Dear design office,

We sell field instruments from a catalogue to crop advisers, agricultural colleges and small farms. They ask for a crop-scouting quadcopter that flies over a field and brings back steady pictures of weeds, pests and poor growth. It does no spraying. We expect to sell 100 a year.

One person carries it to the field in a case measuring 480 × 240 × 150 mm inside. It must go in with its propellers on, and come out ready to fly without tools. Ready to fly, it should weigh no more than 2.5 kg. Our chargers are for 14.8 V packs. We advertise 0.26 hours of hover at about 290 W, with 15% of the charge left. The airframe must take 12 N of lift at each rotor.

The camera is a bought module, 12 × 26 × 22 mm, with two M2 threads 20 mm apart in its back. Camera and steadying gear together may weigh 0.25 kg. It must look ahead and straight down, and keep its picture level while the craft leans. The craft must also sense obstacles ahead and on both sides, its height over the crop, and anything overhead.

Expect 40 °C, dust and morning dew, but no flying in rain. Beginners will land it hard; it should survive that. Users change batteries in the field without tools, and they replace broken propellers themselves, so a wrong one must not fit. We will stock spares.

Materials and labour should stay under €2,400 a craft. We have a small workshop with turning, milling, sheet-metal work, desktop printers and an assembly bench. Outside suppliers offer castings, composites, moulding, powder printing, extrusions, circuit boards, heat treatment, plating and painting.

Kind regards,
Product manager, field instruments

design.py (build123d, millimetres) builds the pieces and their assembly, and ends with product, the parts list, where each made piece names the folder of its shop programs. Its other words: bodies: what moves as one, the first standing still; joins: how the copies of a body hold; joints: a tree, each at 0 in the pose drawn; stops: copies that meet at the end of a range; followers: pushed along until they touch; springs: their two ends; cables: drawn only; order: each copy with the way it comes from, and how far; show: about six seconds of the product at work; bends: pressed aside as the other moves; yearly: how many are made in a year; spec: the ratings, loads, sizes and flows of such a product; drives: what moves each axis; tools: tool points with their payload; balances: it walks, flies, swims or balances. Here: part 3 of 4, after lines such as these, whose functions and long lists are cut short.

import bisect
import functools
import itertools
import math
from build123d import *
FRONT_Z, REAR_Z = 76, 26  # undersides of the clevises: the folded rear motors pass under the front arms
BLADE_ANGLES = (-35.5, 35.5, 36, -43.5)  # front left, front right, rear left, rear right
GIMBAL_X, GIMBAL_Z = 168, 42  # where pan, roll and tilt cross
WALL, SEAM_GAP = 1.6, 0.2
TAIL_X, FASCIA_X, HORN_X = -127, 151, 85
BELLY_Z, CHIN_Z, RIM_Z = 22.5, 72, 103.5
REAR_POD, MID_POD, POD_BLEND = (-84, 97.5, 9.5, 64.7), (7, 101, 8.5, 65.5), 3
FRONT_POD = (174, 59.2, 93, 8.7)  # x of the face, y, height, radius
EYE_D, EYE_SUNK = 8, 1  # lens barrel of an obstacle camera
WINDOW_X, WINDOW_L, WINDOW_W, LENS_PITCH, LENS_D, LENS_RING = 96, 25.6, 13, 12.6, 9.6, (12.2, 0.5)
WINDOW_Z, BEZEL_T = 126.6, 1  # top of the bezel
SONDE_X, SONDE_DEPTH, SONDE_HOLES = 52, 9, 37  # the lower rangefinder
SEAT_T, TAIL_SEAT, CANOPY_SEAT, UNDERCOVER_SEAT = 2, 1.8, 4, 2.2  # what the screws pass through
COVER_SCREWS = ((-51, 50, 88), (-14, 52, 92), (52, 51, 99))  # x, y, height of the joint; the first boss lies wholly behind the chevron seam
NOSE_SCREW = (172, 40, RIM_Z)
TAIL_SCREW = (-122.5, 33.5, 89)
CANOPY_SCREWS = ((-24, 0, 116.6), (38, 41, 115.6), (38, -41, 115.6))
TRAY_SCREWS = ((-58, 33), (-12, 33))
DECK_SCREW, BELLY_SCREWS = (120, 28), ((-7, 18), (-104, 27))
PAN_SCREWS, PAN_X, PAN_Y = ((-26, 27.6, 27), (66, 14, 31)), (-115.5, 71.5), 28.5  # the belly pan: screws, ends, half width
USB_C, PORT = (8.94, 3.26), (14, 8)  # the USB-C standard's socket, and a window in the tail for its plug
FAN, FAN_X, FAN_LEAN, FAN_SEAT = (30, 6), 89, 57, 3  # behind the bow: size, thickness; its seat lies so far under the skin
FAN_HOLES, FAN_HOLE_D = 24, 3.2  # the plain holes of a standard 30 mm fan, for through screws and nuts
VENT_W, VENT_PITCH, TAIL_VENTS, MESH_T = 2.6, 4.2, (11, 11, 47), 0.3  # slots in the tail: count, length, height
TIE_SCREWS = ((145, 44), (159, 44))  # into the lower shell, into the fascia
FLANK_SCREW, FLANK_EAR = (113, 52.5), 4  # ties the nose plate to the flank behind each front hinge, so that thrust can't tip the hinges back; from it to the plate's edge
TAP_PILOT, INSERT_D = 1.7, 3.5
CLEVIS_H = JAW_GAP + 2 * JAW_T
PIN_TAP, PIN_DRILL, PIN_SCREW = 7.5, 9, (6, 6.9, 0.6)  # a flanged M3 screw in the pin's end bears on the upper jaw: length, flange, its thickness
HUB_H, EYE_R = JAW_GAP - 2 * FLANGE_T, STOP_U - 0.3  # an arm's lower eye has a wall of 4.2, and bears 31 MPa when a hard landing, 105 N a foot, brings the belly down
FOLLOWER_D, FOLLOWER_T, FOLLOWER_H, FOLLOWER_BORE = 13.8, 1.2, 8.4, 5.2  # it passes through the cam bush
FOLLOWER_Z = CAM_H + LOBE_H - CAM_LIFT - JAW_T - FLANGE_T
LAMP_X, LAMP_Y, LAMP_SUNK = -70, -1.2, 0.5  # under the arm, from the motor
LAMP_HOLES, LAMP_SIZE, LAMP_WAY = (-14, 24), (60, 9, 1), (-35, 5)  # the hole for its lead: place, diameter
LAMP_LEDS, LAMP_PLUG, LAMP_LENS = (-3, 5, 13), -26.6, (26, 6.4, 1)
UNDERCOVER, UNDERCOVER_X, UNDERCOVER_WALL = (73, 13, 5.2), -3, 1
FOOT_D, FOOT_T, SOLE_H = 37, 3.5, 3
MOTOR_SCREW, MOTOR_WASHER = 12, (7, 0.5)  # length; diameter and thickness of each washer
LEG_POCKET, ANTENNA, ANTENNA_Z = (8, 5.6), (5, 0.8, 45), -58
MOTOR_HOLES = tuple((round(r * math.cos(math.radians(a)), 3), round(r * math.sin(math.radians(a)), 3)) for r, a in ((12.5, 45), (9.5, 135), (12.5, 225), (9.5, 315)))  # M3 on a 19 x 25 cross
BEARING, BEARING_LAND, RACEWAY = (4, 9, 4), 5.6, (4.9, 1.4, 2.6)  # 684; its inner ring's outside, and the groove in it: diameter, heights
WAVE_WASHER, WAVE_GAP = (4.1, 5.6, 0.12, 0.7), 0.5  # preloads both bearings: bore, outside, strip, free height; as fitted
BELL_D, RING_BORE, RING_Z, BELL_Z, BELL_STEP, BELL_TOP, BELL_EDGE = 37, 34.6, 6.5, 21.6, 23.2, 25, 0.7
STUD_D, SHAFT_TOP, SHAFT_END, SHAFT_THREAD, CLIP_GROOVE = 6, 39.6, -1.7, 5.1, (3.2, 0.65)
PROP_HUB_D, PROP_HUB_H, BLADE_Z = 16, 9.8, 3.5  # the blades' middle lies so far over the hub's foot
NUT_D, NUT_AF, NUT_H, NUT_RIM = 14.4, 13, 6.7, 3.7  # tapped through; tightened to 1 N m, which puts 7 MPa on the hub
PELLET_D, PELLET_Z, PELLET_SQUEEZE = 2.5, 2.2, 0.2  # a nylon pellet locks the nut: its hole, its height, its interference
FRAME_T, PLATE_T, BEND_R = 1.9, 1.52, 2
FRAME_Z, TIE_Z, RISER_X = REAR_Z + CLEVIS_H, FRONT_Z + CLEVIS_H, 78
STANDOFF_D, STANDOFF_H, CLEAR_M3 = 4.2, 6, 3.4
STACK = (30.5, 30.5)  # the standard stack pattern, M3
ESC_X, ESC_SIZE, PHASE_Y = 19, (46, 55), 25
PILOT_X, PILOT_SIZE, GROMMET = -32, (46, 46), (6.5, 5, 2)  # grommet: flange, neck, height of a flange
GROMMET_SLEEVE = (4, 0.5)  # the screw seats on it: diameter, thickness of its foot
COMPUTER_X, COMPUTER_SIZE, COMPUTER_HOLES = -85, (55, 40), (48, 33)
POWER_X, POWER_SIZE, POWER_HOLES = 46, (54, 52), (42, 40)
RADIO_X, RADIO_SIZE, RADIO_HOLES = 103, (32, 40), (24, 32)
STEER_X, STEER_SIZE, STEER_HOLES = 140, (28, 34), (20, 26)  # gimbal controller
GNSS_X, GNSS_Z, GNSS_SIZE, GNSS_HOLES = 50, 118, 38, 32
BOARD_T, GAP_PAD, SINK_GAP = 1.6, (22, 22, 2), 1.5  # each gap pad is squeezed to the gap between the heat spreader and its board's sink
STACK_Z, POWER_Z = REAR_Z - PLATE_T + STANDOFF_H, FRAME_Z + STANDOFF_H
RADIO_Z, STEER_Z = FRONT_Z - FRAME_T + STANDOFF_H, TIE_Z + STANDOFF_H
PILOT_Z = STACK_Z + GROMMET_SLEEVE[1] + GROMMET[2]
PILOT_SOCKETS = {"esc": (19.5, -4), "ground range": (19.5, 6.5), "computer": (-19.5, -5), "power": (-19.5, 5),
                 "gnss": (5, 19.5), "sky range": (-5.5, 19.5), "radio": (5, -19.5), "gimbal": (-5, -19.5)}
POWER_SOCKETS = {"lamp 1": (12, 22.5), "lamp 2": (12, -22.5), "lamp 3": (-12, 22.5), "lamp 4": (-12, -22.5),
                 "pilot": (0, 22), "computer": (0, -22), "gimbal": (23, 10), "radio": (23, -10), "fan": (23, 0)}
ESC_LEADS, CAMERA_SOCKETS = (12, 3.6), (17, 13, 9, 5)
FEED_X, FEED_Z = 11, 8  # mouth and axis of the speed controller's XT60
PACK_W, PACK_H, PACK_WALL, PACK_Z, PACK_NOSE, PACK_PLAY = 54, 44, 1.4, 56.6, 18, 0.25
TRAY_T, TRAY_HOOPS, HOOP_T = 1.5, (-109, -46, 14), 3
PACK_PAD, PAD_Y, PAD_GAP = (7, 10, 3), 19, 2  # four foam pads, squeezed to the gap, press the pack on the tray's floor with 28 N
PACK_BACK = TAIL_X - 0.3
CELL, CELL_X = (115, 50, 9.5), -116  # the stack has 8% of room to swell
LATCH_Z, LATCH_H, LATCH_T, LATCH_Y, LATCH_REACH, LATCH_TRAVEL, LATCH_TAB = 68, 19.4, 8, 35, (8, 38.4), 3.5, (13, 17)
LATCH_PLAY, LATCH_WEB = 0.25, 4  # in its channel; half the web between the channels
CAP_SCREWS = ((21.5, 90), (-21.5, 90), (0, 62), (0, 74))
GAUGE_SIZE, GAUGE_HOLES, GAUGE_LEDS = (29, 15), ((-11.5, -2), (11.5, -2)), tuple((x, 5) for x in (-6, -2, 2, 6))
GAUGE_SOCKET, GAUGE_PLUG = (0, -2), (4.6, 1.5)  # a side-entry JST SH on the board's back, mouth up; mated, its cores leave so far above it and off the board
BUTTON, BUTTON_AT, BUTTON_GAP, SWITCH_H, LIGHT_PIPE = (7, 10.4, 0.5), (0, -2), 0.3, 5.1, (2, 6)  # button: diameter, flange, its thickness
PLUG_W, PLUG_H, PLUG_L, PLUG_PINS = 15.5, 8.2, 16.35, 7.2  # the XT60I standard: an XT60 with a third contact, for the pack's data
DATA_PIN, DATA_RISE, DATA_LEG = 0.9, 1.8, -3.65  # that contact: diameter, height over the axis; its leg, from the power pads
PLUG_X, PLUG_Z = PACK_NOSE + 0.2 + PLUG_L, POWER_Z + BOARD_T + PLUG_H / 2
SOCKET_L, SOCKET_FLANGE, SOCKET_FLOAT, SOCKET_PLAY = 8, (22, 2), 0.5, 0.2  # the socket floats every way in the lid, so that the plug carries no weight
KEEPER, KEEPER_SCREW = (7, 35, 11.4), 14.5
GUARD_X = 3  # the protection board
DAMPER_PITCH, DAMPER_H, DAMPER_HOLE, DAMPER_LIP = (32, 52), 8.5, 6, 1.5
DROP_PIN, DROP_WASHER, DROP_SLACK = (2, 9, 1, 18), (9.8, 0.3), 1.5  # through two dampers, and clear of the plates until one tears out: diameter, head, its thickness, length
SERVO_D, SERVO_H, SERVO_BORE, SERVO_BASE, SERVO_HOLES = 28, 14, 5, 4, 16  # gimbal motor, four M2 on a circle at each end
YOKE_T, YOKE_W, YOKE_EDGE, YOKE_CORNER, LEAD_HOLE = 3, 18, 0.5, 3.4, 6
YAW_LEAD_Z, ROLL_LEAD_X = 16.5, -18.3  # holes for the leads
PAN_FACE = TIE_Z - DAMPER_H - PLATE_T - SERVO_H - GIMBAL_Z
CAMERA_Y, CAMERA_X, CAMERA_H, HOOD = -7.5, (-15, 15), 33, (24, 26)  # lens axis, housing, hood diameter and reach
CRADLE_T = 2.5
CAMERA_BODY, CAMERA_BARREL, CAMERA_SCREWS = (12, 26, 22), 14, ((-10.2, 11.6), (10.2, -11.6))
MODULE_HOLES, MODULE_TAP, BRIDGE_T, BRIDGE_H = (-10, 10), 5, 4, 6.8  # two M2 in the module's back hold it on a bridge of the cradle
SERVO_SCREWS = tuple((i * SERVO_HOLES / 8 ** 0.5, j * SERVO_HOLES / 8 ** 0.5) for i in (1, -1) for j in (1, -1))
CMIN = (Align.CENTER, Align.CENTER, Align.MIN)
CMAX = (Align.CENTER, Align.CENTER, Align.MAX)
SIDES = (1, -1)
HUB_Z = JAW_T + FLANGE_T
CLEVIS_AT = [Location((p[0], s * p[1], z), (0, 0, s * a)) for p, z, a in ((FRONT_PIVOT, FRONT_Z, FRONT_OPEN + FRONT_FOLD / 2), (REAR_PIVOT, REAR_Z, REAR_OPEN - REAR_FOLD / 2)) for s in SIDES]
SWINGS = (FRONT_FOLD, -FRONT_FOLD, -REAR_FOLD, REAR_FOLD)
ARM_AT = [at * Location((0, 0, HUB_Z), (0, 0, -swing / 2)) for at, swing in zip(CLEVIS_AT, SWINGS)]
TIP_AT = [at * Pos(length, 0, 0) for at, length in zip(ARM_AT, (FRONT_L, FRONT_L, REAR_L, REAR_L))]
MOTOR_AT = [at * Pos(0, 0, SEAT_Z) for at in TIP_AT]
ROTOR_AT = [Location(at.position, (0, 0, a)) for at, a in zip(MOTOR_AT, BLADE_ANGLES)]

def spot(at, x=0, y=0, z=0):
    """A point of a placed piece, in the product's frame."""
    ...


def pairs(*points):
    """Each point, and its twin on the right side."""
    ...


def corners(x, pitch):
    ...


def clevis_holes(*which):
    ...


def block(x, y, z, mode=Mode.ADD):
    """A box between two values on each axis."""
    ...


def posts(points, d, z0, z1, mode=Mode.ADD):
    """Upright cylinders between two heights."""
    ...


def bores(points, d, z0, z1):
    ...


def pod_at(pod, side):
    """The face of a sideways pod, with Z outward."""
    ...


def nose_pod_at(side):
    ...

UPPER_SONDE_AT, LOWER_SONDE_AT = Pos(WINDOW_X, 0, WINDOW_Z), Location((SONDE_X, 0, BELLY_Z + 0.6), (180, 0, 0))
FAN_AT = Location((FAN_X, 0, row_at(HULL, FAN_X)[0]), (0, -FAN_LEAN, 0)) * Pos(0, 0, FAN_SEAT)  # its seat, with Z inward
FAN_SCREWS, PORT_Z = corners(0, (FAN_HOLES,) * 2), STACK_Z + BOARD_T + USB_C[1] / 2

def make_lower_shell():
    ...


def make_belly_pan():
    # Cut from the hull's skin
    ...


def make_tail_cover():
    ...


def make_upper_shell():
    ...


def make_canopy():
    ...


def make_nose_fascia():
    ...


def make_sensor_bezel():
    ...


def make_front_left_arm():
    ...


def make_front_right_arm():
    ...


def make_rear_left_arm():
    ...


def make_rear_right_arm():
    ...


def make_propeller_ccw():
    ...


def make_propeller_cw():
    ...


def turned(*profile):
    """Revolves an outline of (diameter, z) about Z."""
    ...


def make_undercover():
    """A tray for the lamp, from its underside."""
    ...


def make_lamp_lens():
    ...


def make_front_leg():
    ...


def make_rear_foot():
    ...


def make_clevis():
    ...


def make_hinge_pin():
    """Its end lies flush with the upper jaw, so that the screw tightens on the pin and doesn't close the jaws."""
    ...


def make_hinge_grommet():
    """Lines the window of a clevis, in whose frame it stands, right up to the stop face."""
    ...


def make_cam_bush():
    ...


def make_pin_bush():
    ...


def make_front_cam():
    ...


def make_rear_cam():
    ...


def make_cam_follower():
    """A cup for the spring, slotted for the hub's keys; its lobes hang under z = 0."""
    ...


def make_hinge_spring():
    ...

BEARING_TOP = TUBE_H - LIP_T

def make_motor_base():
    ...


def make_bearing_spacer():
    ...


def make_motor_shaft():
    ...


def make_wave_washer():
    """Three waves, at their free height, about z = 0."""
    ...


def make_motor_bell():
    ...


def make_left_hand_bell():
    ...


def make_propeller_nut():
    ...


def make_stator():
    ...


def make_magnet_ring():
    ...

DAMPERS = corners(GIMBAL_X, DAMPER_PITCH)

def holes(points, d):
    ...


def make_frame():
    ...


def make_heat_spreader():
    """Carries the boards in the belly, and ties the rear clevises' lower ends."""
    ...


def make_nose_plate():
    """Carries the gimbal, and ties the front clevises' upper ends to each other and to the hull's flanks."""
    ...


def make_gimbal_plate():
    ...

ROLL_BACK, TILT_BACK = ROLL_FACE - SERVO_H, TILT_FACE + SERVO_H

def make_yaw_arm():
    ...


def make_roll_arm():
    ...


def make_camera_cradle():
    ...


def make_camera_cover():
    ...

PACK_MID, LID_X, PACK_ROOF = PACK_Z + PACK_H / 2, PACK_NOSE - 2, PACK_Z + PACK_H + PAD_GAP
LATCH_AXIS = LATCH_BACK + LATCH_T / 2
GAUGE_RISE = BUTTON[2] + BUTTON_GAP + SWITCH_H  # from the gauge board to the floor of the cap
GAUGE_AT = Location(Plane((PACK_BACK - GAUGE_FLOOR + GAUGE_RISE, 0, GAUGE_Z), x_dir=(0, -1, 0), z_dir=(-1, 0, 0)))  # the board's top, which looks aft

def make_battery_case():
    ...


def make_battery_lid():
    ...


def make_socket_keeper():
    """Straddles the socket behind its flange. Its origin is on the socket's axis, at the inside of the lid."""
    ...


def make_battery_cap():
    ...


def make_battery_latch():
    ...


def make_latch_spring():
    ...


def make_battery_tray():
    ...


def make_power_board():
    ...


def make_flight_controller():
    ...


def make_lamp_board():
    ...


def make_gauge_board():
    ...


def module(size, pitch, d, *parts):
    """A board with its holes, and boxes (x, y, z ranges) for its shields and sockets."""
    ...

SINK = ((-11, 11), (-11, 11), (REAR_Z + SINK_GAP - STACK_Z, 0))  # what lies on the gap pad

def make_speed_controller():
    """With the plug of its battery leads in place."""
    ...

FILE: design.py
def make_image_computer():
    sockets = [((3, 19), (s * 14, s * 19), (BOARD_T, 4.5)) for s in SIDES]
    sockets.append(((-COMPUTER_SIZE[0] / 2, -20), (-USB_C[0] / 2, USB_C[0] / 2), (BOARD_T, BOARD_T + USB_C[1])))
    return module(COMPUTER_SIZE, COMPUTER_HOLES, 3.2, SINK, ((-20, 14), (-12, 12), (BOARD_T, 5.5)), ((20, 25), (-10, 10), (BOARD_T, 6)), *sockets)


def make_radio():
    return module(RADIO_SIZE, RADIO_HOLES, 3.2, ((-9, 14), (-12, 12), (BOARD_T, 7)), ((-16, -11), (-12, 12), (BOARD_T, 6)))


def make_gimbal_controller():
    return module(STEER_SIZE, STEER_HOLES, 3.2, ((-5, 5), (-6, 6), (BOARD_T, 3.2)), *(((s * 9, s * 14), (-8, 8), (BOARD_T, 5)) for s in SIDES))


def make_satellite_receiver():
    return module((GNSS_SIZE,) * 2, (GNSS_HOLES,) * 2, 2.5, ((-12.5, 12.5), (-12.5, 12.5), (BOARD_T, 5.6)), ((-10, 10), (-10, 10), (-2.5, 0)), ((-19, -14), (4, 12), (-3, 0)))


def make_rangefinder():
    """Its origin is on the face of the bezel."""
    with BuildPart() as unit:
        block((-6.5, 6.5), (-22, 22), (-SONDE_DEPTH - BOARD_T, -SONDE_DEPTH))
        block((-6, 6), (-14, 14), (-SONDE_DEPTH, -3))
        block((-2, 2), (8, 14), (-SONDE_DEPTH - BOARD_T - 2.5, -SONDE_DEPTH))
        bores(pairs((0, SONDE_HOLES / 2)), 2.5, -12, 0)
        for s in SIDES:
            with BuildSketch(Plane.XZ.offset(-s * LENS_PITCH / 2)):
                with BuildLine():
                    Polyline((0, 0.8), (0, -3), (LENS_D / 2, -3), (LENS_D / 2, -0.5))
                    RadiusArc((LENS_D / 2, -0.5), (0, 0.8), -10)
                make_face()
            revolve(axis=Axis((0, s * LENS_PITCH / 2, 0), (0, 0, 1)))
    return unit.part


def make_obstacle_camera():
    """Its origin is on the face of its pod."""
    with BuildPart() as unit:
        turned((0, -EYE_SUNK - 0.4), (EYE_D - 3, -EYE_SUNK - 0.4), (EYE_D - 2, -EYE_SUNK), (EYE_D, -EYE_SUNK), (EYE_D, -EYE_SUNK - 7), (0, -EYE_SUNK - 7))
        block((-5, 5), (-5, 5), (-EYE_SUNK - 9, -EYE_SUNK - 7))
    return unit.part


def make_survey_camera():
    deep, wide, high = CAMERA_BODY
    with BuildPart() as unit:
        Box(deep, wide, high)
        with Locations(Plane.YZ):
            Cylinder(CAMERA_BARREL / 2, HOOD[1] - 2, align=CMIN)
            with Locations((0, 0, HOOD[1] - 2)):
                Cone(4, CAMERA_BARREL / 2 - 1, 1, align=CMAX, mode=Mode.SUBTRACT)
        with Locations(Plane.YZ.offset(-deep / 2)), Locations(*[(y, 0) for y in MODULE_HOLES]):
            Cylinder(1, MODULE_TAP, align=CMIN, mode=Mode.SUBTRACT)
    return unit.part


def make_gimbal_stator():
    with BuildPart() as stator:
        turned((SERVO_BORE, 0), (SERVO_D, 0), (SERVO_D, SERVO_BASE), (21, SERVO_BASE), (21, SERVO_H - SERVO_BASE - 0.05), (SERVO_BORE, SERVO_H - SERVO_BASE - 0.05))
        bores(SERVO_SCREWS, 2, 0, SERVO_BASE + 0.5)
    return stator.part


def make_gimbal_rotor():
    with BuildPart() as rotor:
        turned((21.1, SERVO_BASE + 0.4), (SERVO_D, SERVO_BASE + 0.4), (SERVO_D, SERVO_H - 0.8), (SERVO_D - 1.6, SERVO_H), (SERVO_BORE, SERVO_H), (SERVO_BORE, SERVO_H - SERVO_BASE), (21.1, SERVO_H - SERVO_BASE))
        bores(SERVO_SCREWS, 2, SERVO_H - SERVO_BASE + 0.3, SERVO_H)
    return rotor.part


def make_damper():
    """From the top of the lower plate."""
    with BuildPart() as damper:
        with BuildSketch(Plane.XZ):
            with BuildLine():
                neck, lip, top = DAMPER_HOLE / 2, DAMPER_HOLE / 2 + 1, DAMPER_H + PLATE_T
                ThreePointArc((lip, 0), (5.5, DAMPER_H / 2), (lip, DAMPER_H))
                Polyline((lip, DAMPER_H), (neck, DAMPER_H), (neck, top), (lip, top), (neck, top + DAMPER_LIP), (1.8, top + DAMPER_LIP),
                         (1.8, -PLATE_T - DAMPER_LIP), (neck, -PLATE_T - DAMPER_LIP), (lip, -PLATE_T), (neck, -PLATE_T), (neck, 0), (lip, 0))
            make_face()
        revolve(axis=Axis.Z)
    return damper.part


def make_grommet():
    """As squeezed, by 15%, between its sleeve's foot and the screw's head."""
    (flange, neck, high), bore = GROMMET, GROMMET_SLEEVE[0]
    with BuildPart() as grommet:
        turned((bore, -high), (flange, -high), (flange, 0), (neck, 0), (neck, BOARD_T), (flange, BOARD_T), (flange, BOARD_T + high), (bore, BOARD_T + high))
    return grommet.part


def make_grommet_sleeve():
    """For an M3 screw."""
    (d, foot), flange = GROMMET_SLEEVE, GROMMET[0]
    top = foot + 2 * GROMMET[2] + BOARD_T
    with BuildPart() as sleeve:
        turned((3.1, 0), (flange, 0), (flange, foot), (d, foot), (d, top), (3.1, top))
    return sleeve.part


def lead_bush(length):
    with BuildPart() as bush:
        turned((LEAD_HOLE - 1.3, 0.5), (LEAD_HOLE + 1, 0.5), (LEAD_HOLE + 1, 0), (LEAD_HOLE - 0.04, 0), (LEAD_HOLE - 0.04, -length), (LEAD_HOLE - 1.3, -length))
    return bush.part


def slab(length, width, height):
    with BuildPart() as part:
        Box(length, width, height, align=CMIN)
    return part.part


def make_cell():
    length, width, thick = CELL
    with BuildPart() as cell:
        block((0, length), (-width / 2, width / 2), (0, thick))
        fillet(cell.edges().filter_by(Axis.X), 2)
        for s in SIDES:  # tabs
            block((length, GUARD_X - CELL_X), (s * 8, s * 20), (thick / 2 - 0.4, thick / 2 + 0.4))
    return cell.part


def make_protection_board():
    top = PACK_Z + PACK_H - 4
    with BuildPart() as unit:
        block((GUARD_X, GUARD_X + BOARD_T), (-23, 23), (PACK_Z + 3, top))
        for s in SIDES:  # switching transistors and fuse
            block((GUARD_X, GUARD_X + 4), (s * 8, s * 20), (PLUG_Z + 8, top - 4))
        block((GUARD_X, GUARD_X + 4.5), (-4.5, 4.5), (top - 4, top))  # the gauge's socket, with its plug in
    return unit.part


def make_battery_socket():
    (flange, thick), high, face = SOCKET_FLANGE, (-PLUG_H / 2, PLUG_H / 2), LID_X - SOCKET_PLAY
    with BuildPart() as socket:
        block((PACK_NOSE - SOCKET_L, PACK_NOSE), (-PLUG_W / 2, PLUG_W / 2), high)
        block((face - thick, face), (-flange / 2, flange / 2), high)
        block((PACK_NOSE, PACK_NOSE + 7.5), (-PLUG_W / 2 + 1.1, PLUG_W / 2 - 1.1), (-PLUG_H / 2 + 1.1, PLUG_H / 2 - 1.1))
        chamfer(socket.edges().group_by(Axis.X)[-1], 0.7)
        with Locations(Plane.YZ.offset(PACK_NOSE + 7.5)):
            with Locations((PLUG_PINS / 2, 0), (-PLUG_PINS / 2, 0)):
                Cylinder(1.75, 7.5, align=CMAX, mode=Mode.SUBTRACT)
            with Locations((0, DATA_RISE)):
                Cylinder(DATA_PIN / 2 + 0.02, 7.5, align=CMAX, mode=Mode.SUBTRACT)
    return socket.part


def make_battery_plug():
    """Its origin is on the board's top, between the pads."""
    with BuildPart() as plug:
        block((-PLUG_L, -2.15), (-PLUG_W / 2, PLUG_W / 2), (0, PLUG_H))
        block((-PLUG_L, 8 - PLUG_L), (-PLUG_W / 2 + 0.9, PLUG_W / 2 - 0.9), (0.9, PLUG_H - 0.9), Mode.SUBTRACT)
        chamfer(plug.faces().sort_by(Axis.X)[0].inner_wires()[0].edges(), 0.4)
        with Locations(Plane.YZ.offset(1.5 - PLUG_L)), Locations((PLUG_PINS / 2, PLUG_H / 2), (-PLUG_PINS / 2, PLUG_H / 2)):
            Cylinder(1.73, PLUG_L, align=CMIN)
        posts(pairs((0, PLUG_PINS / 2)), 2.6, -BOARD_T - 1, PLUG_H / 2)
        with Locations(Plane.YZ.offset(3.5 - PLUG_L)), Locations((0, PLUG_H / 2 + DATA_RISE)):  # shorter than the power pins, so that it meets last
            Cylinder(DATA_PIN / 2, PLUG_L / 2, align=CMIN)
        posts([(DATA_LEG, 0)], DATA_PIN, -BOARD_T - 1, PLUG_H / 2)
    return plug.part


def make_power_button():
    """From the floor of the cap, to which its rim is bonded; a thin web lets its middle give."""
    d, flange, thick = BUTTON
    with BuildPart() as button:
        turned((0, -thick), (flange, -thick), (flange, 0), (d, 0), (d, 1), (d - 0.8, 1.4), (0, 1.4))
    return button.part


def make_port_plug():
    """From the tail's face, with Z inward."""
    with BuildPart() as plug:
        with BuildSketch():
            RectangleRounded(PORT[0] + 0.2, PORT[1] + 0.2, 2)
        extrude(amount=6)
        block((-3, 3), (-0.75, 0.75), (-3, 0))  # to pull it by
    return plug.part


def fan_outline(d):
    with BuildSketch() as outline:
        RectangleRounded(FAN[0], FAN[0], 2.5)
        holes(FAN_SCREWS, d)
    return outline.sketch


def make_fan():
    size, thick = FAN
    with BuildPart() as fan:
        extrude(fan_outline(FAN_HOLE_D), thick)
        bores([(0, 0)], size - 1.6, 0, thick)
        posts([(0, 0)], size / 2, 0.6, thick)
        with Locations((0, 0, thick - 1)), PolarLocations(size / 4, 4, 45):  # struts
            Box(size / 2, 1.2, 1, align=CMIN)
        with PolarLocations(10.2, 7), Locations(Location((0, 0, 2.7), (35, 0, 0))):  # blades
            Box(6.4, 5.6, 0.5)
    return fan.part


def make_intake_mesh():
    with BuildPart() as mesh:
        extrude(fan_outline(FAN_HOLE_D), MESH_T)
    return mesh.part


def make_drop_pin():
    """From under its head."""
    d, head, thick, length = DROP_PIN
    with BuildPart() as pin:
        turned((0, -length), (d - 0.6, -length), (d, 0.3 - length), (d, 0), (head, 0), (head, thick), (0, thick))
    return pin.part


# ---- Standard parts


def screw(d, length, head, high, top, key):
    """key: across the flats of the socket, or, if negative, across a cross recess."""
    with BuildPart() as part:
        turned((0, -length), (0.75 * d, -length), (d, 0.12 * d - length), (d, 0), (head, 0), (head, (0.9 if top > 0.8 * head else 0.3) * high),
               ((2 * head + top) / 3, (0.95 if top > 0.8 * head else 0.66) * high), (top, high), (0, high))
        with BuildSketch(Plane.XY.offset(high)):
            if key > 0:
                RegularPolygon(key / 2, 6, major_radius=False)
            else:
                Rectangle(-key, 0.5)
                Rectangle(0.5, -key)
        extrude(amount=-0.55 * high, mode=Mode.SUBTRACT)
    return part.part


def make_motor_screw():
    """With its two captive washers; its origin is on the face of the plain one. The wave washer is drawn flat, as tightened."""
    d, thick = MOTOR_WASHER
    with BuildPart() as part:
        add(screw(3, MOTOR_SCREW, 5.7, 1.65, 2.3, 2).moved(Pos(0, 0, 2 * thick)))
        posts([(0, 0)], d, 0, thick)
        posts([(0, 0)], d - 0.6, thick, 2 * thick)
    return part.part


def make_hinge_screw():
    length, flange, thick = PIN_SCREW
    with BuildPart() as part:
        add(screw(3, length, 5.2, 1.65, 2.3, 2))
        posts([(0, 0)], flange, 0, thick)
    return part.part


def ring(outside, bore, z0, z1):
    with BuildPart() as part:
        posts([(0, 0)], outside, z0, z1)
        if bore:
            bores([(0, 0)], bore, z0, z1)
    return part.part


def make_bearing_inner():
    d, low, high = RACEWAY
    with BuildPart() as inner:
        turned((BEARING[0], 0), (BEARING_LAND, 0), (BEARING_LAND, low), (d, low), (d, high), (BEARING_LAND, high), (BEARING_LAND, BEARING[2]), (BEARING[0], BEARING[2]))
    return inner.part


def make_bearing_outer():
    d, low, high = RACEWAY
    with BuildPart() as outer:
        add([ring(BEARING[1], BEARING_LAND + 0.05, 0, BEARING[2]), ring(BEARING[1], d + 0.05, low + 0.025, high - 0.025)])
    return outer.part


def e_clip(groove, outside, thick):
    """DIN 6799, open toward +X."""
    with BuildPart() as clip:
        add(ring(outside, groove, 0, thick))
        block((0, outside), (-0.42 * groove, 0.42 * groove), (0, thick), Mode.SUBTRACT)
    return clip.part


def make_clinch_nut():
    with BuildPart() as nut:
        turned((3, -0.9), (STANDOFF_D, -0.9), (STANDOFF_D, 0), (6.3, 0), (6.3, 1.5), (3, 1.5))
    return nut.part


def make_fan_nut():
    """M2.5, with its nylon collar."""
    with BuildPart() as nut:
        with BuildSketch():
            RegularPolygon(2.5, 6, major_radius=False)
        extrude(amount=2)
        turned((0, 2), (4.7, 2), (4, 2.75), (0, 2.75))
        bores([(0, 0)], 2.5, 0, 2.75)
    return nut.part


def make_sole():
    with BuildPart() as sole:
        turned((0, -SOLE_H), (8.4, -SOLE_H), (10, 0), (0, 0))
    return sole.part


# ---- Where the copies stand. Sets of four run front left, front right, rear left, rear right

UNDER = Rot(180, 0, 0)
CLOCKWISE, ANTICLOCKWISE = (0, 3), (1, 2)  # the clockwise rotors have left-hand threads, so that running up tightens every nut
LAMP_AT = [at * Pos(LAMP_X, s * LAMP_Y, LAMP_SUNK) for at, s in zip(TIP_AT, SIDES * 2)]
UNDERCOVER_AT = [at * Pos(0, 0, -UNDERCOVER[2]) for at in LAMP_AT]
FOLLOWER_AT = [at * Pos(0, 0, FOLLOWER_Z) for at in ARM_AT]
BEARING_AT = [at * Pos(0, 0, z) for at in MOTOR_AT for z in (0, BEARING_TOP - BEARING[2])]
NUT_AT = [at * Pos(0, 0, BELL_TOP + PROP_HUB_H) for at in ROTOR_AT]
SONDE_AT = (UPPER_SONDE_AT, LOWER_SONDE_AT)
EYE_AT = [*(pod_at(pod, s) for pod in (REAR_POD, MID_POD) for s in SIDES), *(nose_pod_at(s) for s in SIDES)]
GIMBAL_AT = Pos(GIMBAL_X, 0, GIMBAL_Z)
# The gimbal motors' bases: pan, roll, tilt
SERVO_AT = [GIMBAL_AT * at for at in (Location((0, 0, PAN_FACE + SERVO_H), (180, 0, 0)), Location((ROLL_BACK, 0, 0), (0, 90, 0)), Location((0, TILT_BACK, 0), (90, 0, 0)))]
LATCH_AT = [Location((0, 0, LATCH_Z), (a, 0, 0)) for a in (0, 180)]
MOTOR_SCREWS_AT = [tip * Pos(x, y, -FOOT_T) for tip in TIP_AT for x, y in MOTOR_HOLES]
DROP_AT = [Pos(*DAMPERS[k], TIE_Z + PLATE_T + DAMPER_LIP) for k in (0, 3)]
PORT_AT = Location(Plane((TAIL_X, 0, PORT_Z), x_dir=(0, 1, 0), z_dir=(1, 0, 0)))
SPREADER_Z, DECK_Z = REAR_Z - PLATE_T, FRONT_Z - FRAME_T


def level(points, z, turn=Rot(0, 0, 0)):
    return [Pos(p[0], p[1], z) * turn for p in points]


# Boards on standoffs: hole centres, and the underside of the plate that carries them
BOARD_POSTS = ((corners(COMPUTER_X, COMPUTER_HOLES), SPREADER_Z), (corners(ESC_X, STACK), SPREADER_Z), (corners(POWER_X, POWER_HOLES), FRAME_Z),
               (corners(RADIO_X, RADIO_HOLES), DECK_Z), (corners(STEER_X, STEER_HOLES), TIE_Z), (corners(PILOT_X, STACK), SPREADER_Z))
CLEVIS_SCREWS_AT = [*level(clevis_holes(0, 1), DECK_Z, UNDER), *level(clevis_holes(2, 3), SPREADER_Z, UNDER),
                    *level(clevis_holes(0, 1), TIE_Z + PLATE_T), *level(clevis_holes(2, 3), FRAME_Z + FRAME_T)]
INSERTS_AT = [*level(pairs(*TRAY_SCREWS), FRAME_Z), *(Location(p, (0, -90, 0)) for p in pairs(TAIL_SCREW)), *level(pairs(*TIE_SCREWS), TIE_Z),
              *(Pos(p) * UNDER for p in pairs(*COVER_SCREWS, NOSE_SCREW, *PAN_SCREWS)), *level(pairs(FLANK_SCREW), TIE_Z)]
SHELL_SCREWS_AT = [at * Pos(0, 0, grip) for at, grip in zip(INSERTS_AT[4:], (TAIL_SEAT,) * 2 + (PLATE_T,) * 4 + (SEAT_T,) * 12 + (PLATE_T,) * 2)]
STATOR_BUSH_AT = [at * Pos(0, 0, -grip) * UNDER for at, grip in zip(SERVO_AT, (PLATE_T, YOKE_T, YOKE_T))]
YOKE_BUSH_AT = [bush for k, beside in enumerate((Pos(0, 0, YAW_LEAD_Z), Pos(ROLL_LEAD_X, 0, 0)))
                for bush in (SERVO_AT[k] * Pos(0, 0, SERVO_H + YOKE_T), STATOR_BUSH_AT[k + 1], beside * STATOR_BUSH_AT[k + 1])]


def stator_screws(k, grip):
    return [SERVO_AT[k] * at for at in level(SERVO_SCREWS, -grip, UNDER)]


def rotor_screws(k, grip):
    return [SERVO_AT[k] * at for at in level(SERVO_SCREWS, SERVO_H + grip)]


if __name__ == "__main__":
    base, spacer, shaft, right_bell, nut = make_motor_base(), make_bearing_spacer(), make_motor_shaft(), make_motor_bell(), make_propeller_nut()
    left_shaft, left_bell, left_nut, sleeve = make_motor_shaft(), make_left_hand_bell(), make_propeller_nut(), make_grommet_sleeve()
    wave_washer, motor_screw = make_wave_washer(), make_motor_screw()
    pellet = ring(PELLET_D + PELLET_SQUEEZE, 0, STUD_D / 2, NUT_D / 2 - 0.3)  # its tip goes on into the thread
    stator, magnets, clockwise, anticlockwise = make_stator(), make_magnet_ring(), make_propeller_cw(), make_propeller_ccw()
    outer_ring, inner_ring = make_bearing_outer(), make_bearing_inner()
    clevis, pin, cam_bush, pin_bush, follower = make_clevis(), make_hinge_pin(), make_cam_bush(), make_pin_bush(), make_cam_follower()
    front_cam, rear_cam, hinge_spring, tail_lamp = make_front_cam(), make_rear_cam(), make_hinge_spring(), make_lamp_board()
    undercover, lens, lamp, front_leg, rear_foot, sole = make_undercover(), make_lamp_lens(), make_lamp_board(), make_front_leg(), make_rear_foot(), make_sole()
    bezel, rangefinder, eye, antenna, gap_pad = make_sensor_bezel(), make_rangefinder(), make_obstacle_camera(), slab(*ANTENNA), slab(*GAP_PAD)
    servo_stator, servo_rotor, damper, grommet = make_gimbal_stator(), make_gimbal_rotor(), make_damper(), make_grommet()
    hinge_grommet, yoke_bush = make_hinge_grommet(), lead_bush(YOKE_T)
    drop_pin, drop_washer = make_drop_pin(), ring(DROP_WASHER[0], DROP_PIN[0] - 0.04, -DROP_WASHER[1], 0)
    cell, latch, latch_spring, pack_pad, light_pipe = make_cell(), make_battery_latch(), make_latch_spring(), slab(*PACK_PAD), ring(LIGHT_PIPE[0], 0, -LIGHT_PIPE[1], 0)
    tail_mesh = slab(TAIL_VENTS[0] * VENT_PITCH + 4, TAIL_VENTS[1] + 4, MESH_T)
    shaft_clip, hinge_screw = e_clip(CLIP_GROOVE[0], 7, 0.6), make_hinge_screw()
    standoff, insert, clinch_nut = ring(STANDOFF_D, 3, 0, STANDOFF_H), ring(INSERT_D, 2.5, -4, 0), make_clinch_nut()
    m3x6, m3x10 = (screw(3, length, 5.7, 1.65, 2.3, 2) for length in (6, 10))
    m25x6, m25x8 = (screw(2.5, length, 4.5, 2.5, 4.1, 2) for length in (6, 8))
    m25x12, fan_nut = screw(2.5, 12, 4.7, 1.4, 1.9, 1.5), make_fan_nut()
    m2x5, m2x6, m2x8 = (screw(2, length, 4, 1.6, 2.4, -2) for length in (5, 6, 8))
    tapping_short, tapping_long = (screw(2.2, length, 4.2, 1.83, 2.8, -2.2) for length in (6.5, 9.5))
    assembly = Compound(children=[
        Pos(0, 0, 0) * make_lower_shell(),  # Lower shell-1
        Pos(0, 0, 0) * make_belly_pan(),  # Belly pan-1
        Pos(0, 0, 0) * make_upper_shell(),  # Upper shell-1
        Pos(0, 0, 0) * make_tail_cover(),  # Tail cover-1
        Pos(0, 0, 0) * make_canopy(),  # Canopy-1
        Pos(0, 0, 0) * make_nose_fascia(),  # Nose fascia-1
        *[at * Pos(0, 0, -BEZEL_T) * bezel for at in SONDE_AT],  # Sensor bezel
        *[at * rangefinder for at in SONDE_AT],  # Rangefinder
        *[at * eye for at in EYE_AT],  # Obstacle camera
        Pos(0, 0, 0) * make_frame(),  # Frame-1
        Pos(0, 0, SPREADER_Z) * make_heat_spreader(),  # Heat spreader-1
        Pos(0, 0, TIE_Z) * make_nose_plate(),  # Nose plate-1
        ARM_AT[0] * make_front_left_arm(),  # Front left arm-1
        ARM_AT[1] * make_front_right_arm(),  # Front right arm-1
        ARM_AT[2] * make_rear_left_arm(),  # Rear left arm-1
        ARM_AT[3] * make_rear_right_arm(),  # Rear right arm-1
        *[at * undercover for at in UNDERCOVER_AT],  # Undercover
        *[at * Pos(LAMP_LEDS[1], 0, 0) * lens for at in UNDERCOVER_AT],  # Lamp lens
        *[at * UNDER * lamp for at in LAMP_AT[:2]],  # Lamp board
        *[at * UNDER * tail_lamp for at in LAMP_AT[2:]],  # Tail lamp board
        *[at * front_leg for at in TIP_AT[:2]],  # Front leg
        *[at * rear_foot for at in TIP_AT[2:]],  # Rear foot
        *[at * Pos(0, 0, SOLE_H - at.position.Z) * sole for at in TIP_AT],  # Sole
        *[at * Pos(0, (LEG_POCKET[1] - ANTENNA[1]) / 2, ANTENNA_Z) * antenna for at in TIP_AT[:2]],  # Antenna
        *[at * clevis for at in CLEVIS_AT],  # Clevis
        *[at * hinge_grommet for at in CLEVIS_AT],  # Hinge grommet
        *[at * pin for at in CLEVIS_AT],  # Hinge pin
        *[at * Pos(0, 0, CLEVIS_H) * hinge_screw for at in CLEVIS_AT],  # Hinge screw
        *[at * front_cam for at in CLEVIS_AT[:2]],  # Front cam
        *[at * rear_cam for at in CLEVIS_AT[2:]],  # Rear cam
        *[at * follower for at in FOLLOWER_AT],  # Cam follower
        *[at * Pos(0, 0, FOLLOWER_T) * hinge_spring for at in FOLLOWER_AT],  # Hinge spring
        *[at * cam_bush for at in ARM_AT],  # Cam bush
        *[at * Pos(0, 0, HUB_H) * UNDER * pin_bush for at in ARM_AT],  # Pin bush
        *[at * base for at in MOTOR_AT],  # Motor base
        *[at * stator for at in MOTOR_AT],  # Stator
        *[at * Pos(0, 0, BEARING[2]) * spacer for at in MOTOR_AT],  # Bearing spacer
        *[at * outer_ring for at in BEARING_AT],  # Bearing outer ring
        *[at * inner_ring for at in BEARING_AT],  # Bearing inner ring
        *[ROTOR_AT[k] * shaft for k in ANTICLOCKWISE],  # Right-hand shaft
        *[ROTOR_AT[k] * left_shaft for k in CLOCKWISE],  # Left-hand shaft
        *[at * Pos(0, 0, -0.6) * shaft_clip for at in ROTOR_AT],  # Shaft clip
        *[at * Pos(0, 0, BEARING_TOP + WAVE_GAP / 2) * wave_washer for at in ROTOR_AT],  # Wave washer
        *[ROTOR_AT[k] * right_bell for k in ANTICLOCKWISE],  # Motor bell
        *[ROTOR_AT[k] * left_bell for k in CLOCKWISE],  # Left-hand bell
        *[at * magnets for at in ROTOR_AT],  # Magnet ring
        *[ROTOR_AT[k] * Pos(0, 0, BELL_TOP) * clockwise for k in CLOCKWISE],  # Clockwise propeller
        *[ROTOR_AT[k] * Pos(0, 0, BELL_TOP) * anticlockwise for k in ANTICLOCKWISE],  # Anticlockwise propeller
        *[NUT_AT[k] * nut for k in ANTICLOCKWISE],  # Right-hand nut
        *[NUT_AT[k] * left_nut for k in CLOCKWISE],  # Left-hand nut
        *[at * Location((0, 0, PELLET_Z), (-90, 0, 0)) * pellet for at in NUT_AT],  # Lock pellet
        Pos(ESC_X, 0, STACK_Z) * make_speed_controller(),  # Speed controller-1
        Pos(COMPUTER_X, 0, STACK_Z) * make_image_computer(),  # Image computer-1
        *[Pos(x, 0, REAR_Z) * gap_pad for x in (COMPUTER_X, ESC_X)],  # Gap pad
        Pos(PILOT_X, 0, PILOT_Z) * make_flight_controller(),  # Flight controller-1
        *[at * grommet for at in level(corners(PILOT_X, STACK), PILOT_Z)],  # Grommet
        *[at * sleeve for at in level(corners(PILOT_X, STACK), STACK_Z)],  # Grommet sleeve
        Pos(POWER_X, 0, POWER_Z) * make_power_board(),  # Power board-1
        Pos(PLUG_X, 0, POWER_Z + BOARD_T) * make_battery_plug(),  # Battery plug-1
        Pos(RADIO_X, 0, RADIO_Z) * make_radio(),  # Radio-1
        Pos(STEER_X, 0, STEER_Z) * make_gimbal_controller(),  # Gimbal controller-1
        Pos(GNSS_X, 0, GNSS_Z - BOARD_T) * make_satellite_receiver(),  # Satellite receiver-1
        FAN_AT * make_intake_mesh(),  # Intake mesh-1
        FAN_AT * Pos(0, 0, MESH_T) * make_fan(),  # Fan-1
        PORT_AT * Pos(0, TAIL_VENTS[2] - PORT_Z, WALL) * tail_mesh,  # Tail mesh-1
        PORT_AT * make_port_plug(),  # Port plug-1
        *[at * damper for at in level(DAMPERS, TIE_Z - DAMPER_H)],  # Damper
        *[at * drop_pin for at in DROP_AT],  # Drop pin
        *[at * Pos(0, 0, -DAMPER_H - 2 * (PLATE_T + DAMPER_LIP) - DROP_SLACK) * drop_washer for at in DROP_AT],  # Drop washer
        Pos(GIMBAL_X, 0, TIE_Z - DAMPER_H - PLATE_T) * make_gimbal_plate(),  # Gimbal plate-1
        *[at * servo_stator for at in SERVO_AT],  # Gimbal stator
        *[at * servo_rotor for at in SERVO_AT],  # Gimbal rotor
        GIMBAL_AT * make_yaw_arm(),  # Yaw arm-1
        GIMBAL_AT * make_roll_arm(),  # Roll arm-1
        STATOR_BUSH_AT[0] * lead_bush(PLATE_T),  # Plate bush-1
        *[at * yoke_bush for at in YOKE_BUSH_AT],  # Yoke bush
        GIMBAL_AT * make_camera_cradle(),  # Camera cradle-1
        GIMBAL_AT * make_camera_cover(),  # Camera cover-1
        GIMBAL_AT * Pos(0, CAMERA_Y, 0) * make_survey_camera(),  # Survey camera-1
        Pos(0, 0, 0) * make_battery_tray(),  # Battery tray-1
        *[at * pack_pad for at in level(pairs(*((x, PAD_Y) for x in TRAY_HOOPS[::2])), PACK_ROOF, UNDER)],  # Pack pad
        Pos(0, 0, 0) * make_battery_case(),  # Battery case-1
        Pos(0, 0, 0) * make_battery_lid(),  # Battery lid-1
        Pos(0, 0, 0) * make_battery_cap(),  # Battery cap-1
        *[Pos(CELL_X, 0, PACK_Z + PACK_WALL + k * CELL[2]) * cell for k in range(4)],  # Cell
        Pos(0, 0, 0) * make_protection_board(),  # Protection board-1
        Pos(0, 0, PLUG_Z) * make_battery_socket(),  # Battery socket-1
        Pos(LID_X, 0, PLUG_Z) * make_socket_keeper(),  # Socket keeper-1

        GAUGE_AT * Pos(0, 0, -BOARD_T) * make_gauge_board(),  # Gauge board-1
        GAUGE_AT * Pos(*BUTTON_AT, GAUGE_RISE) * make_power_button(),  # Power button-1
        *[GAUGE_AT * at * light_pipe for at in level(GAUGE_LEDS, GAUGE_RISE + 1.4)],  # Light pipe
        *[at * latch for at in LATCH_AT],  # Battery latch
        *[at * Location((LATCH_AXIS, LATCH_WEB, 0), (-90, 0, 0)) * latch_spring for at in LATCH_AT],  # Latch spring
        *[at * standoff for points, z in BOARD_POSTS for at in level(points, z)],  # Standoff
        *[at * clinch_nut for at in level(pairs(DECK_SCREW), FRONT_Z) + level(pairs(*BELLY_SCREWS), REAR_Z)],  # Clinch nut
        *[at * insert for at in INSERTS_AT],  # Insert
        *[at * m3x6 for at in CLEVIS_SCREWS_AT],  # Clevis screw
        *[at * UNDER * motor_screw for at in MOTOR_SCREWS_AT],  # Motor screw
        *[at * m3x6 for points, z in BOARD_POSTS[:5] for at in level(points, z + STANDOFF_H + BOARD_T)],  # Board screw
        *[at * m3x10 for at in level(corners(PILOT_X, STACK), PILOT_Z + BOARD_T + GROMMET[2])],  # Grommet screw
        *[at * m3x6 for at in level(pairs(DECK_SCREW), CHIN_Z, UNDER) + level(pairs(*BELLY_SCREWS), BELLY_Z, UNDER)],  # Frame screw
        *[at * m25x6 for at in SHELL_SCREWS_AT],  # Shell screw
        *[at * Pos(0, 0, FRAME_T + TRAY_T) * m25x8 for at in INSERTS_AT[:4]],  # Tray screw
        *[at * m2x5 for at in stator_screws(0, PLATE_T) + rotor_screws(2, CRADLE_T)],  # Short gimbal screw
        *[at * m2x6 for k in (0, 1) for at in rotor_screws(k, YOKE_T) + stator_screws(k + 1, YOKE_T)],  # Yoke screw
        *[sonde * at * tapping_short for sonde in SONDE_AT for at in level(pairs((0, SONDE_HOLES / 2)), -SONDE_DEPTH - BOARD_T, UNDER)],  # Rangefinder screw
        *[at * tapping_short for at in level(corners(GNSS_X, (GNSS_HOLES,) * 2), GNSS_Z - BOARD_T, UNDER)],  # Receiver screw
        *[Pos(x, y, z - CANOPY_SEAT) * UNDER * tapping_long for x, y, z in CANOPY_SCREWS],  # Canopy screw
        *[at * Pos(x, 0, UNDERCOVER_SEAT) * UNDER * tapping_long for at in UNDERCOVER_AT for x in LAMP_HOLES],  # Undercover screw
        *[GIMBAL_AT * Location((x, CAMERA_Y - 3, z), (90, 0, 0)) * tapping_long for x, z in CAMERA_SCREWS],  # Camera screw
        *[Location((PACK_BACK - 2, y, z), (0, -90, 0)) * tapping_long for y, z in CAP_SCREWS],  # Cap screw
        *[GIMBAL_AT * Location((-CAMERA_BODY[0] / 2 - BRIDGE_T, CAMERA_Y + y, 0), (0, -90, 0)) * m2x8 for y in MODULE_HOLES],  # Module screw
        *[FAN_AT * at * m25x12 for at in level(FAN_SCREWS, -SEAT_T, UNDER)],  # Fan screw
        *[FAN_AT * at * fan_nut for at in level(FAN_SCREWS, MESH_T + FAN[1])],  # Fan nut
        *[GAUGE_AT * at * tapping_short for at in level(GAUGE_HOLES, -BOARD_T, UNDER)],  # Gauge screw
        *[Location((PACK_NOSE, s * KEEPER_SCREW, PLUG_Z), (0, 90, 0)) * tapping_short for s in SIDES],  # Keeper screw
    ])


# ---- Wiring

LIMBS = ("front left", "front right", "rear left", "rear right")
BEND = 3.4  # radius of a lead's bends, in diameters
PHASE_D, BATTERY_D, LAMP_D, POWER_D, SIGNAL_D = 2.2, 4.4, 0.7, 1.4, 1.2  # 18, 12 and 28 AWG; twin 26 AWG; bundles of 32 AWG and micro coax
LINK_D, DATA_D = 2.6, 0.7  # the seven cores of 28 AWG between power board and flight controller; the pack's data core
BRAID_T, RIBBON_T = 0.8, 0.6  # flat leads in the pack: sleeved copper braid 6 wide, and each of the ribbon's six cores
PHASE_Z, LAMP_LEAD_Z, COAX_Z = (6.9, 9.2, 11.5), (4.7, 5.42), 13.3  # in an arm
HUB_WRAP, HUB_LEAVE, LANE, SOCKET_H = 10.2, 143, 4.3, 4.25  # the leads leave the hub so many degrees round from the clevis's mouth
SERVICE_LOOPS = (((134, 24), (112, 31)), ((-93, 13),))  # front, rear


def lead(d, finish, *route):
    """A cable along corners (body, point), each of them rounded."""
    points = [Vector(p) for _, p in route]
    ways = [(b - a).normalized() for a, b in zip(points, points[1:])]
    through = [(route[0][0], points[0], ways[0])]
    for (body, _), corner, before, after in zip(route[1:], points[1:], ways, ways[1:]):
        reach = max(BEND * d * math.tan(math.radians(before.get_angle(after)) / 2), 1)
        if (corner - before * reach - through[-1][1]).dot(before) > 0.5:
            through.append((body, corner - before * reach, before))
        through.append((body, corner + after * reach, after))
    through.append((route[-1][0], points[-1], ways[-1]))
    return {"d": d, "finish": f"{finish} rubber", "through": [[body, [round(v, 3) for v in p], [round(v, 4) for v in way]] for body, p, way in through]}


def fixed(*points, side=1):
    return [("airframe", (x, side * y, z)) for x, y, z in points]


def in_arm(k, *points):
    """Points of a left arm, with x from its motor, in arm k."""
    return [(f"{LIMBS[k]} arm", spot(TIP_AT[k], x, SIDES[k % 2] * y, z)) for x, y, z in points]


def round_hub(k, z):
    """Round the arm's hub inside the drum, in through the window of the clevis, and into the loop that pays out as the arm folds.
    Here an arm's leads are laced one over the other, into a band that can be pushed back through the window."""
    side, arm = -math.copysign(1, SWINGS[k]), f"{LIMBS[k]} arm"
    first, last = 55, HUB_LEAVE - abs(SWINGS[k]) / 2
    radius = HUB_WRAP / math.cos(math.radians(last - first) / 4)
    wrap = [(radius * math.cos(a), radius * math.sin(a)) for a in (math.radians(first + (last - first) * share) for share in (0.25, 0.75))]
    return [*((arm, spot(ARM_AT[k], x, side * y, z)) for x, y in ((12.6, 3.5), wrap[0])), ("airframe", spot(ARM_AT[k], wrap[1][0], side * wrap[1][1], z)),
            *(("airframe", spot(CLEVIS_AT[k], u, -1.1 * side * share, HUB_Z + z)) for u, share in ((HUB_WRAP / math.cos(math.radians(HUB_LEAVE)), 0), (-41 if k < 2 else -46, 1))),
            *fixed(*((x, y, ARM_AT[k].position.Z + z) for x, y in SERVICE_LOOPS[k // 2]), side=SIDES[k % 2])]


def lane(k):
    return LAMP_Y + LANE * (-1 if k < 2 else 1)


def socket(x, z, sockets, name, rise):
    """The top of a board's socket, and the corner above it."""
    u, y = sockets[name]
    return [(x + u, y, z + BOARD_T + SOCKET_H), (x + u, y, rise)]


def pilot(name, rise):
    return socket(PILOT_X, PILOT_Z, PILOT_SOCKETS, name, rise)


def power(name, rise):
    return socket(POWER_X, POWER_Z, POWER_SOCKETS, name, rise)


def to_computer(n):
    """Down past the battery tray, into camera socket n."""
    x = COMPUTER_X + CAMERA_SOCKETS[n]
    return [(x, 32, 78 + 1.5 * n), (x, 32, 48), (x, 16.5, 48), (x, 16.5, STACK_Z + 4.5)]


def in_gimbal(body, *points):
    return [(body, spot(GIMBAL_AT, *p)) for p in points]


def down_yoke(y):
    """From the gimbal controller through the pan motor's hollow shaft, and along the yaw arm."""
    return [*fixed((STEER_X + 14, y, STEER_Z + 3.3), (GIMBAL_X, y, STEER_Z + 3.3)), *in_gimbal("yaw arm", (0, y, PAN_FACE - 5.2), (-9.6, y, PAN_FACE - 5.2), (-20.6, y, 24), (-31, y, 22.4))]


def through_roll(y):
    """On round the yaw arm's back, through the roll motor's shaft and along the roll arm."""
    return [*down_yoke(y), *in_gimbal("yaw arm", (-37, y, YAW_LEAD_Z), (-50, y, YAW_LEAD_Z), (-50, y, y)), *in_gimbal("roll arm", (-22.6, y, y))]


CABLES = []
for k in range(4):
    s, floor, end = SIDES[k % 2], ARM_AT[k].position.Z, ESC_X + ESC_SIZE[0] / 2
    for j, (z, colour) in enumerate(zip(PHASE_Z, ("black", "red", "yellow"))):
        y, socket_z = (j - 1) * (-2.3 if k > 1 else 2.3), ARM_AT[2].position.Z + z
        home = ([(74 - 2.6 * j, 29.3, floor + z), (60 - 2.6 * j, 28, socket_z), (end + 5, PHASE_Y, socket_z), (end, PHASE_Y, socket_z)] if k < 2
                else [(-80, PHASE_Y, socket_z), (end - ESC_SIZE[0], PHASE_Y, socket_z)])
        CABLES.append(lead(PHASE_D, colour, *in_arm(k, (-14.5, y, 5.8), (-24, y, 5.8), (-40, lane(k), z), (-100, lane(k), z)), *round_hub(k, z), *fixed(*home, side=s)))
    for pin, z, colour in zip((-0.5, 0.5), LAMP_LEAD_Z, ("red", "black")):
        plug, hole, top = LAMP_X + LAMP_PLUG - 2.6, LAMP_X + LAMP_WAY[0], [(x + pin, y, high) for x, y, high in power(f"lamp {k + 1}", 72)[::-1]]
        home = [(72, 22.5 + pin, 80)] if k < 2 else [(-80, 27.7, floor + z), (-13, 27.7, floor + z), (-4, 29.5, 36 + pin), (24 + pin, 30.5, 52), (24 + pin, 30.5, 72)]
        CABLES.append(lead(LAMP_D, colour, *in_arm(k, (plug, LAMP_Y + pin, -1.9), (hole, LAMP_Y + pin, -1.9), (hole, LAMP_Y + pin, 5.1), (hole - 19, lane(k), z)), *round_hub(k, z), *fixed(*home, side=s), *fixed(*top)))
    if k < 2:
        CABLES.append(lead(SIGNAL_D, "grey", *in_arm(k, (0, s * 2.1, ANTENNA_Z + ANTENNA[2]), (0, s * 2.1, -11.5), (-2, 0, -7.5), (-5.8, 0, -3.4), (-5.8, 0, 2.3), (-19, 0, 2.3), (-26, 0, 3.6), (-40, LAMP_Y + LANE, 7), (-92, LAMP_Y + LANE, COAX_Z)),
                           *round_hub(k, COAX_Z), *fixed((104, 9, floor + COAX_Z), (104, 9, RADIO_Z + 7), side=s)))
for s, colour in zip(SIDES, ("red", "black")):
    x, y = POWER_X + ESC_LEADS[0], ESC_LEADS[1]
    CABLES.append(lead(BATTERY_D, colour, *fixed((x, y, POWER_Z), (x, y, STACK_Z + FEED_Z), (ESC_X + ESC_SIZE[0] / 2, y, STACK_Z + FEED_Z), side=s)))
    CABLES.append(lead(BRAID_T, colour, *(("battery", (x, s * PLUG_PINS / 2, z)) for x, z in (
        (PACK_NOSE - SOCKET_L, PLUG_Z), (6.5, PLUG_Z), (6.5, 75), (13, 78), (13, 87), (GUARD_X + BOARD_T, 87)))))
    back = EYE_SUNK + 9  # of an obstacle camera; those in the covers have slack to be plugged before the cover goes down
    for n, start in enumerate(([(FRONT_POD[0] - back, *FRONT_POD[1:3]), (152, FRONT_POD[1], FRONT_POD[2]), (152, 38, 97), (130, 36, 98), (60, 38, 86)],
                               [(MID_POD[0], MID_POD[3] - back, MID_POD[1]), (MID_POD[0], 42, MID_POD[1]), (26, 43, 84), (8, 43, 76), (-20, 40, 80)],
                               [(REAR_POD[0], REAR_POD[3] - back, REAR_POD[1]), (REAR_POD[0], 40, REAR_POD[1]), (-106, 38, 90), (-106, 38, 76), (-92, 34, 81)])):
        CABLES.append(lead(SIGNAL_D, "black", *fixed(*start, *to_computer(n), side=s)))
STEER_IN, RADIO_IN, ESC_IN = (STEER_X - 14, STEER_Z + 3.3), (RADIO_X - 16, RADIO_Z + 4), (ESC_X - 20.5, -4.5)
for d, colour, route in (
        (LINK_D, "grey", [*pilot("power", 50), (10, 12, 50), (31, 29.5, 50), (31, 29.5, 77), *power("pilot", 77)[::-1]]),
        (POWER_D, "red", [(COMPUTER_X + 22.5, 3, STACK_Z + 6), (COMPUTER_X + 22.5, 3, 48), (-45, -8, 50), (22, -14, 50), (36, -29.5, 50), (36, -29.5, 72), *power("computer", 72)[::-1]]),
        (POWER_D, "red", [*power("fan", 71), (72, 26.6, 71), spot(FAN_AT, y=26.6, z=FAN[1] - 1), spot(FAN_AT, y=FAN[0] / 2, z=FAN[1] - 1)]),
        (POWER_D, "red", [*power("radio", RADIO_IN[1]), (RADIO_IN[0], -10, RADIO_IN[1])]),
        (POWER_D, "red", [*power("gimbal", 96), (106, 5, 98), (114, 5, STEER_IN[1]), (STEER_IN[0], 5, STEER_IN[1])]),
        (SIGNAL_D, "blue", [*pilot("esc", 44), (*ESC_IN, 44), (*ESC_IN, STACK_Z + 5.5)]),
        (SIGNAL_D, "blue", [*pilot("computer", 44), (COMPUTER_X + 22.5, -5, 44), (COMPUTER_X + 22.5, -5, STACK_Z + 6)]),
        (SIGNAL_D, "blue", [*pilot("ground range", 47), (12, -11, 47), (70, -11, 49), (70, -21, 47), (SONDE_X, -21, 44), (SONDE_X, -11, 42), (SONDE_X, -11, BELLY_Z + 13.7)]),
        (SIGNAL_D, "blue", [*pilot("gnss", 46), (-6, 19.5, 46), (4, 31, 46), (4, 31, 76), (26, 31, 88), (60, 24, 90), (60, 8, 96), (GNSS_X - 16.5, 8, 100), (GNSS_X - 16.5, 8, GNSS_Z - 4.6)]),
        (SIGNAL_D, "blue", [*pilot("sky range", 48), (-8, 19.5, 48), (1, 31, 48), (1, 31, 79), (24, 33, 93), (70, 34, 96), (116, 24, 98), (116, 11, 102), (WINDOW_X, 11, 104), (WINDOW_X, 11, WINDOW_Z - 13.1)]),
        (SIGNAL_D, "blue", [*pilot("radio", 46), (-6, -19.5, 46), (4, -31, 46), (4, -31, 76), (26, -31, 80), (76, -5, RADIO_IN[1]), (RADIO_IN[0], -5, RADIO_IN[1])]),
        (SIGNAL_D, "blue", [*pilot("gimbal", 48), (-8, -19.5, 48), (1, -31, 48), (1, -31, 79), (26, -32, 88), (106, -5, 98), (114, -5, STEER_IN[1]), (STEER_IN[0], -5, STEER_IN[1])]),
        (SIGNAL_D, "black", [(STEER_IN[0], 0, STEER_IN[1]), (114, 0, STEER_IN[1]), (106, 0, 100), (30, 34, 84), *to_computer(3)]),
        (SIGNAL_D, "black", [(RADIO_IN[0], 0, RADIO_IN[1]), (74, 0, RADIO_IN[1]), (30, -35, 84), *((x, -y, z) for x, y, z in to_computer(3))]),
        (SIGNAL_D, "black", [(STEER_X + 14, -5, STEER_IN[1]), (164, -5, STEER_IN[1]), (GIMBAL_X, -10, 99), (GIMBAL_X, -19.5, 99), (GIMBAL_X, -19.5, 90.8), (GIMBAL_X, -SERVO_D / 2, 90.8)])):
    CABLES.append(lead(d, colour, *fixed(*route)))
RIBBON_Z, RIBBON_END = PACK_Z + PACK_H - PACK_WALL - RIBBON_T, spot(GAUGE_AT, 0, GAUGE_SOCKET[1] + GAUGE_PLUG[0], -BOARD_T - GAUGE_PLUG[1])
RIBBON = (RIBBON_END[::2], (RIBBON_END[0], RIBBON_Z), (GUARD_X + 3, RIBBON_Z), (GUARD_X + 3, RIBBON_Z - 2.1))
DATA_CORE = ((PACK_NOSE - SOCKET_L, PLUG_Z + DATA_RISE), (6.5, PLUG_Z + DATA_RISE), (6.5, 75), (10, 78), (10, 84), (GUARD_X + BOARD_T, 84))
CABLES += [*(lead(RIBBON_T, "grey", *(("battery", (x, core - 2.5, z)) for x, z in RIBBON)) for core in range(6)),
           lead(DATA_D, "white", *(("battery", (x, 0, z)) for x, z in DATA_CORE)),
           lead(SIGNAL_D, "black", *down_yoke(1.3)[:-1], *in_gimbal("yaw arm", (-28, 4, 21.5), (ROLL_BACK + 2, 4, 20), (ROLL_BACK + 2, 4, 13.4))),
           lead(SIGNAL_D, "black", *through_roll(0), *in_gimbal("roll arm", (-21.5, 23.5, 2), (-SERVO_D / 2, 23.5, 2))),
           lead(SIGNAL_D, "black", *through_roll(-1.25), *in_gimbal("roll arm", (-22.6, 12, -1.25), (ROLL_LEAD_X, 19, 0), (ROLL_LEAD_X, 33, 0), (0, 33, 0)),
                *in_gimbal("camera", (0, CAMERA_Y + CAMERA_BODY[1] / 2, 0)))]


# ---- The product

ARMS = [f"{limb.capitalize()} arm-1" for limb in LIMBS]
LEGS = ("Front leg-1", "Front leg-2", "Rear foot-1", "Rear foot-2")
CAMS = ("Front cam-1", "Front cam-2", "Rear cam-1", "Rear cam-2")
PROPELLERS = ("Clockwise propeller-1", "Anticlockwise propeller-1", "Anticlockwise propeller-2", "Clockwise propeller-2")
BELLS = ("Left-hand bell-1", "Motor bell-1", "Motor bell-2", "Left-hand bell-2")
LAMPS = ("Lamp board-1", "Lamp board-2", "Tail lamp board-1", "Tail lamp board-2")
SHAFTS, NUTS = ([f"{hand}-hand {name}-{n}" for hand, n in (("Left", 1), ("Right", 1), ("Right", 2), ("Left", 2))] for name in ("shaft", "nut"))
# To fold, the blades are turned along their arms; one stands a little off, to clear the keel
PARKED = [round((at.orientation.Z - blades + 90) % 180 - 90 + off, 1) for at, blades, off in zip(ARM_AT, BLADE_ANGLES, (0, 0, -5, 0))]
UP, DOWN, FORE, AFT, LEFT, RIGHT = [0, 0, 1], [0, 0, -1], [1, 0, 0], [-1, 0, 0], [0, 1, 0], [0, -1, 0]
BLUE, GREY, BLACK = "#44549b metallic paint", "#4c4c49 paint", "#161616 plastic"
ALLOY, SHEET = "aluminium 6061-T6", "aluminium 5052-H32"


def span(name, first, last):
    return [f"{name}-{n}" for n in range(first, last + 1)]


def batch(name, k, count=1):
    """The k-th lot of count copies."""
    return span(name, k * count + 1, (k + 1) * count)


def one_each(k, *names):
    return [f"{name}-{k + 1}" for name in names]


def way(at, x=0, y=0, z=0):
    """A direction of a placed piece, in the product's frame."""
    return list(Vector(spot(at, x, y, z)) - at.position)


def put(copies, source=None, travel=25):
    step = {"put": [copies] if isinstance(copies, str) else list(copies)}
    return step | {"from": source, "travel": travel} if source else step


def made(material, finish, *names, **more):
    return {name: {"folder": name.lower().replace(" ", "_").replace("-", "_"), "material": material, "finish": finish, **more} for name in names}


def unit(bought, finish, grams, **more):
    return {"bought": bought, "finish": finish, "grams": grams, **more}


def thread(male, d, pitch, start, end):
    return {"male": male, "d": d, "pitch": pitch, "from": list(start), "to": list(end)}
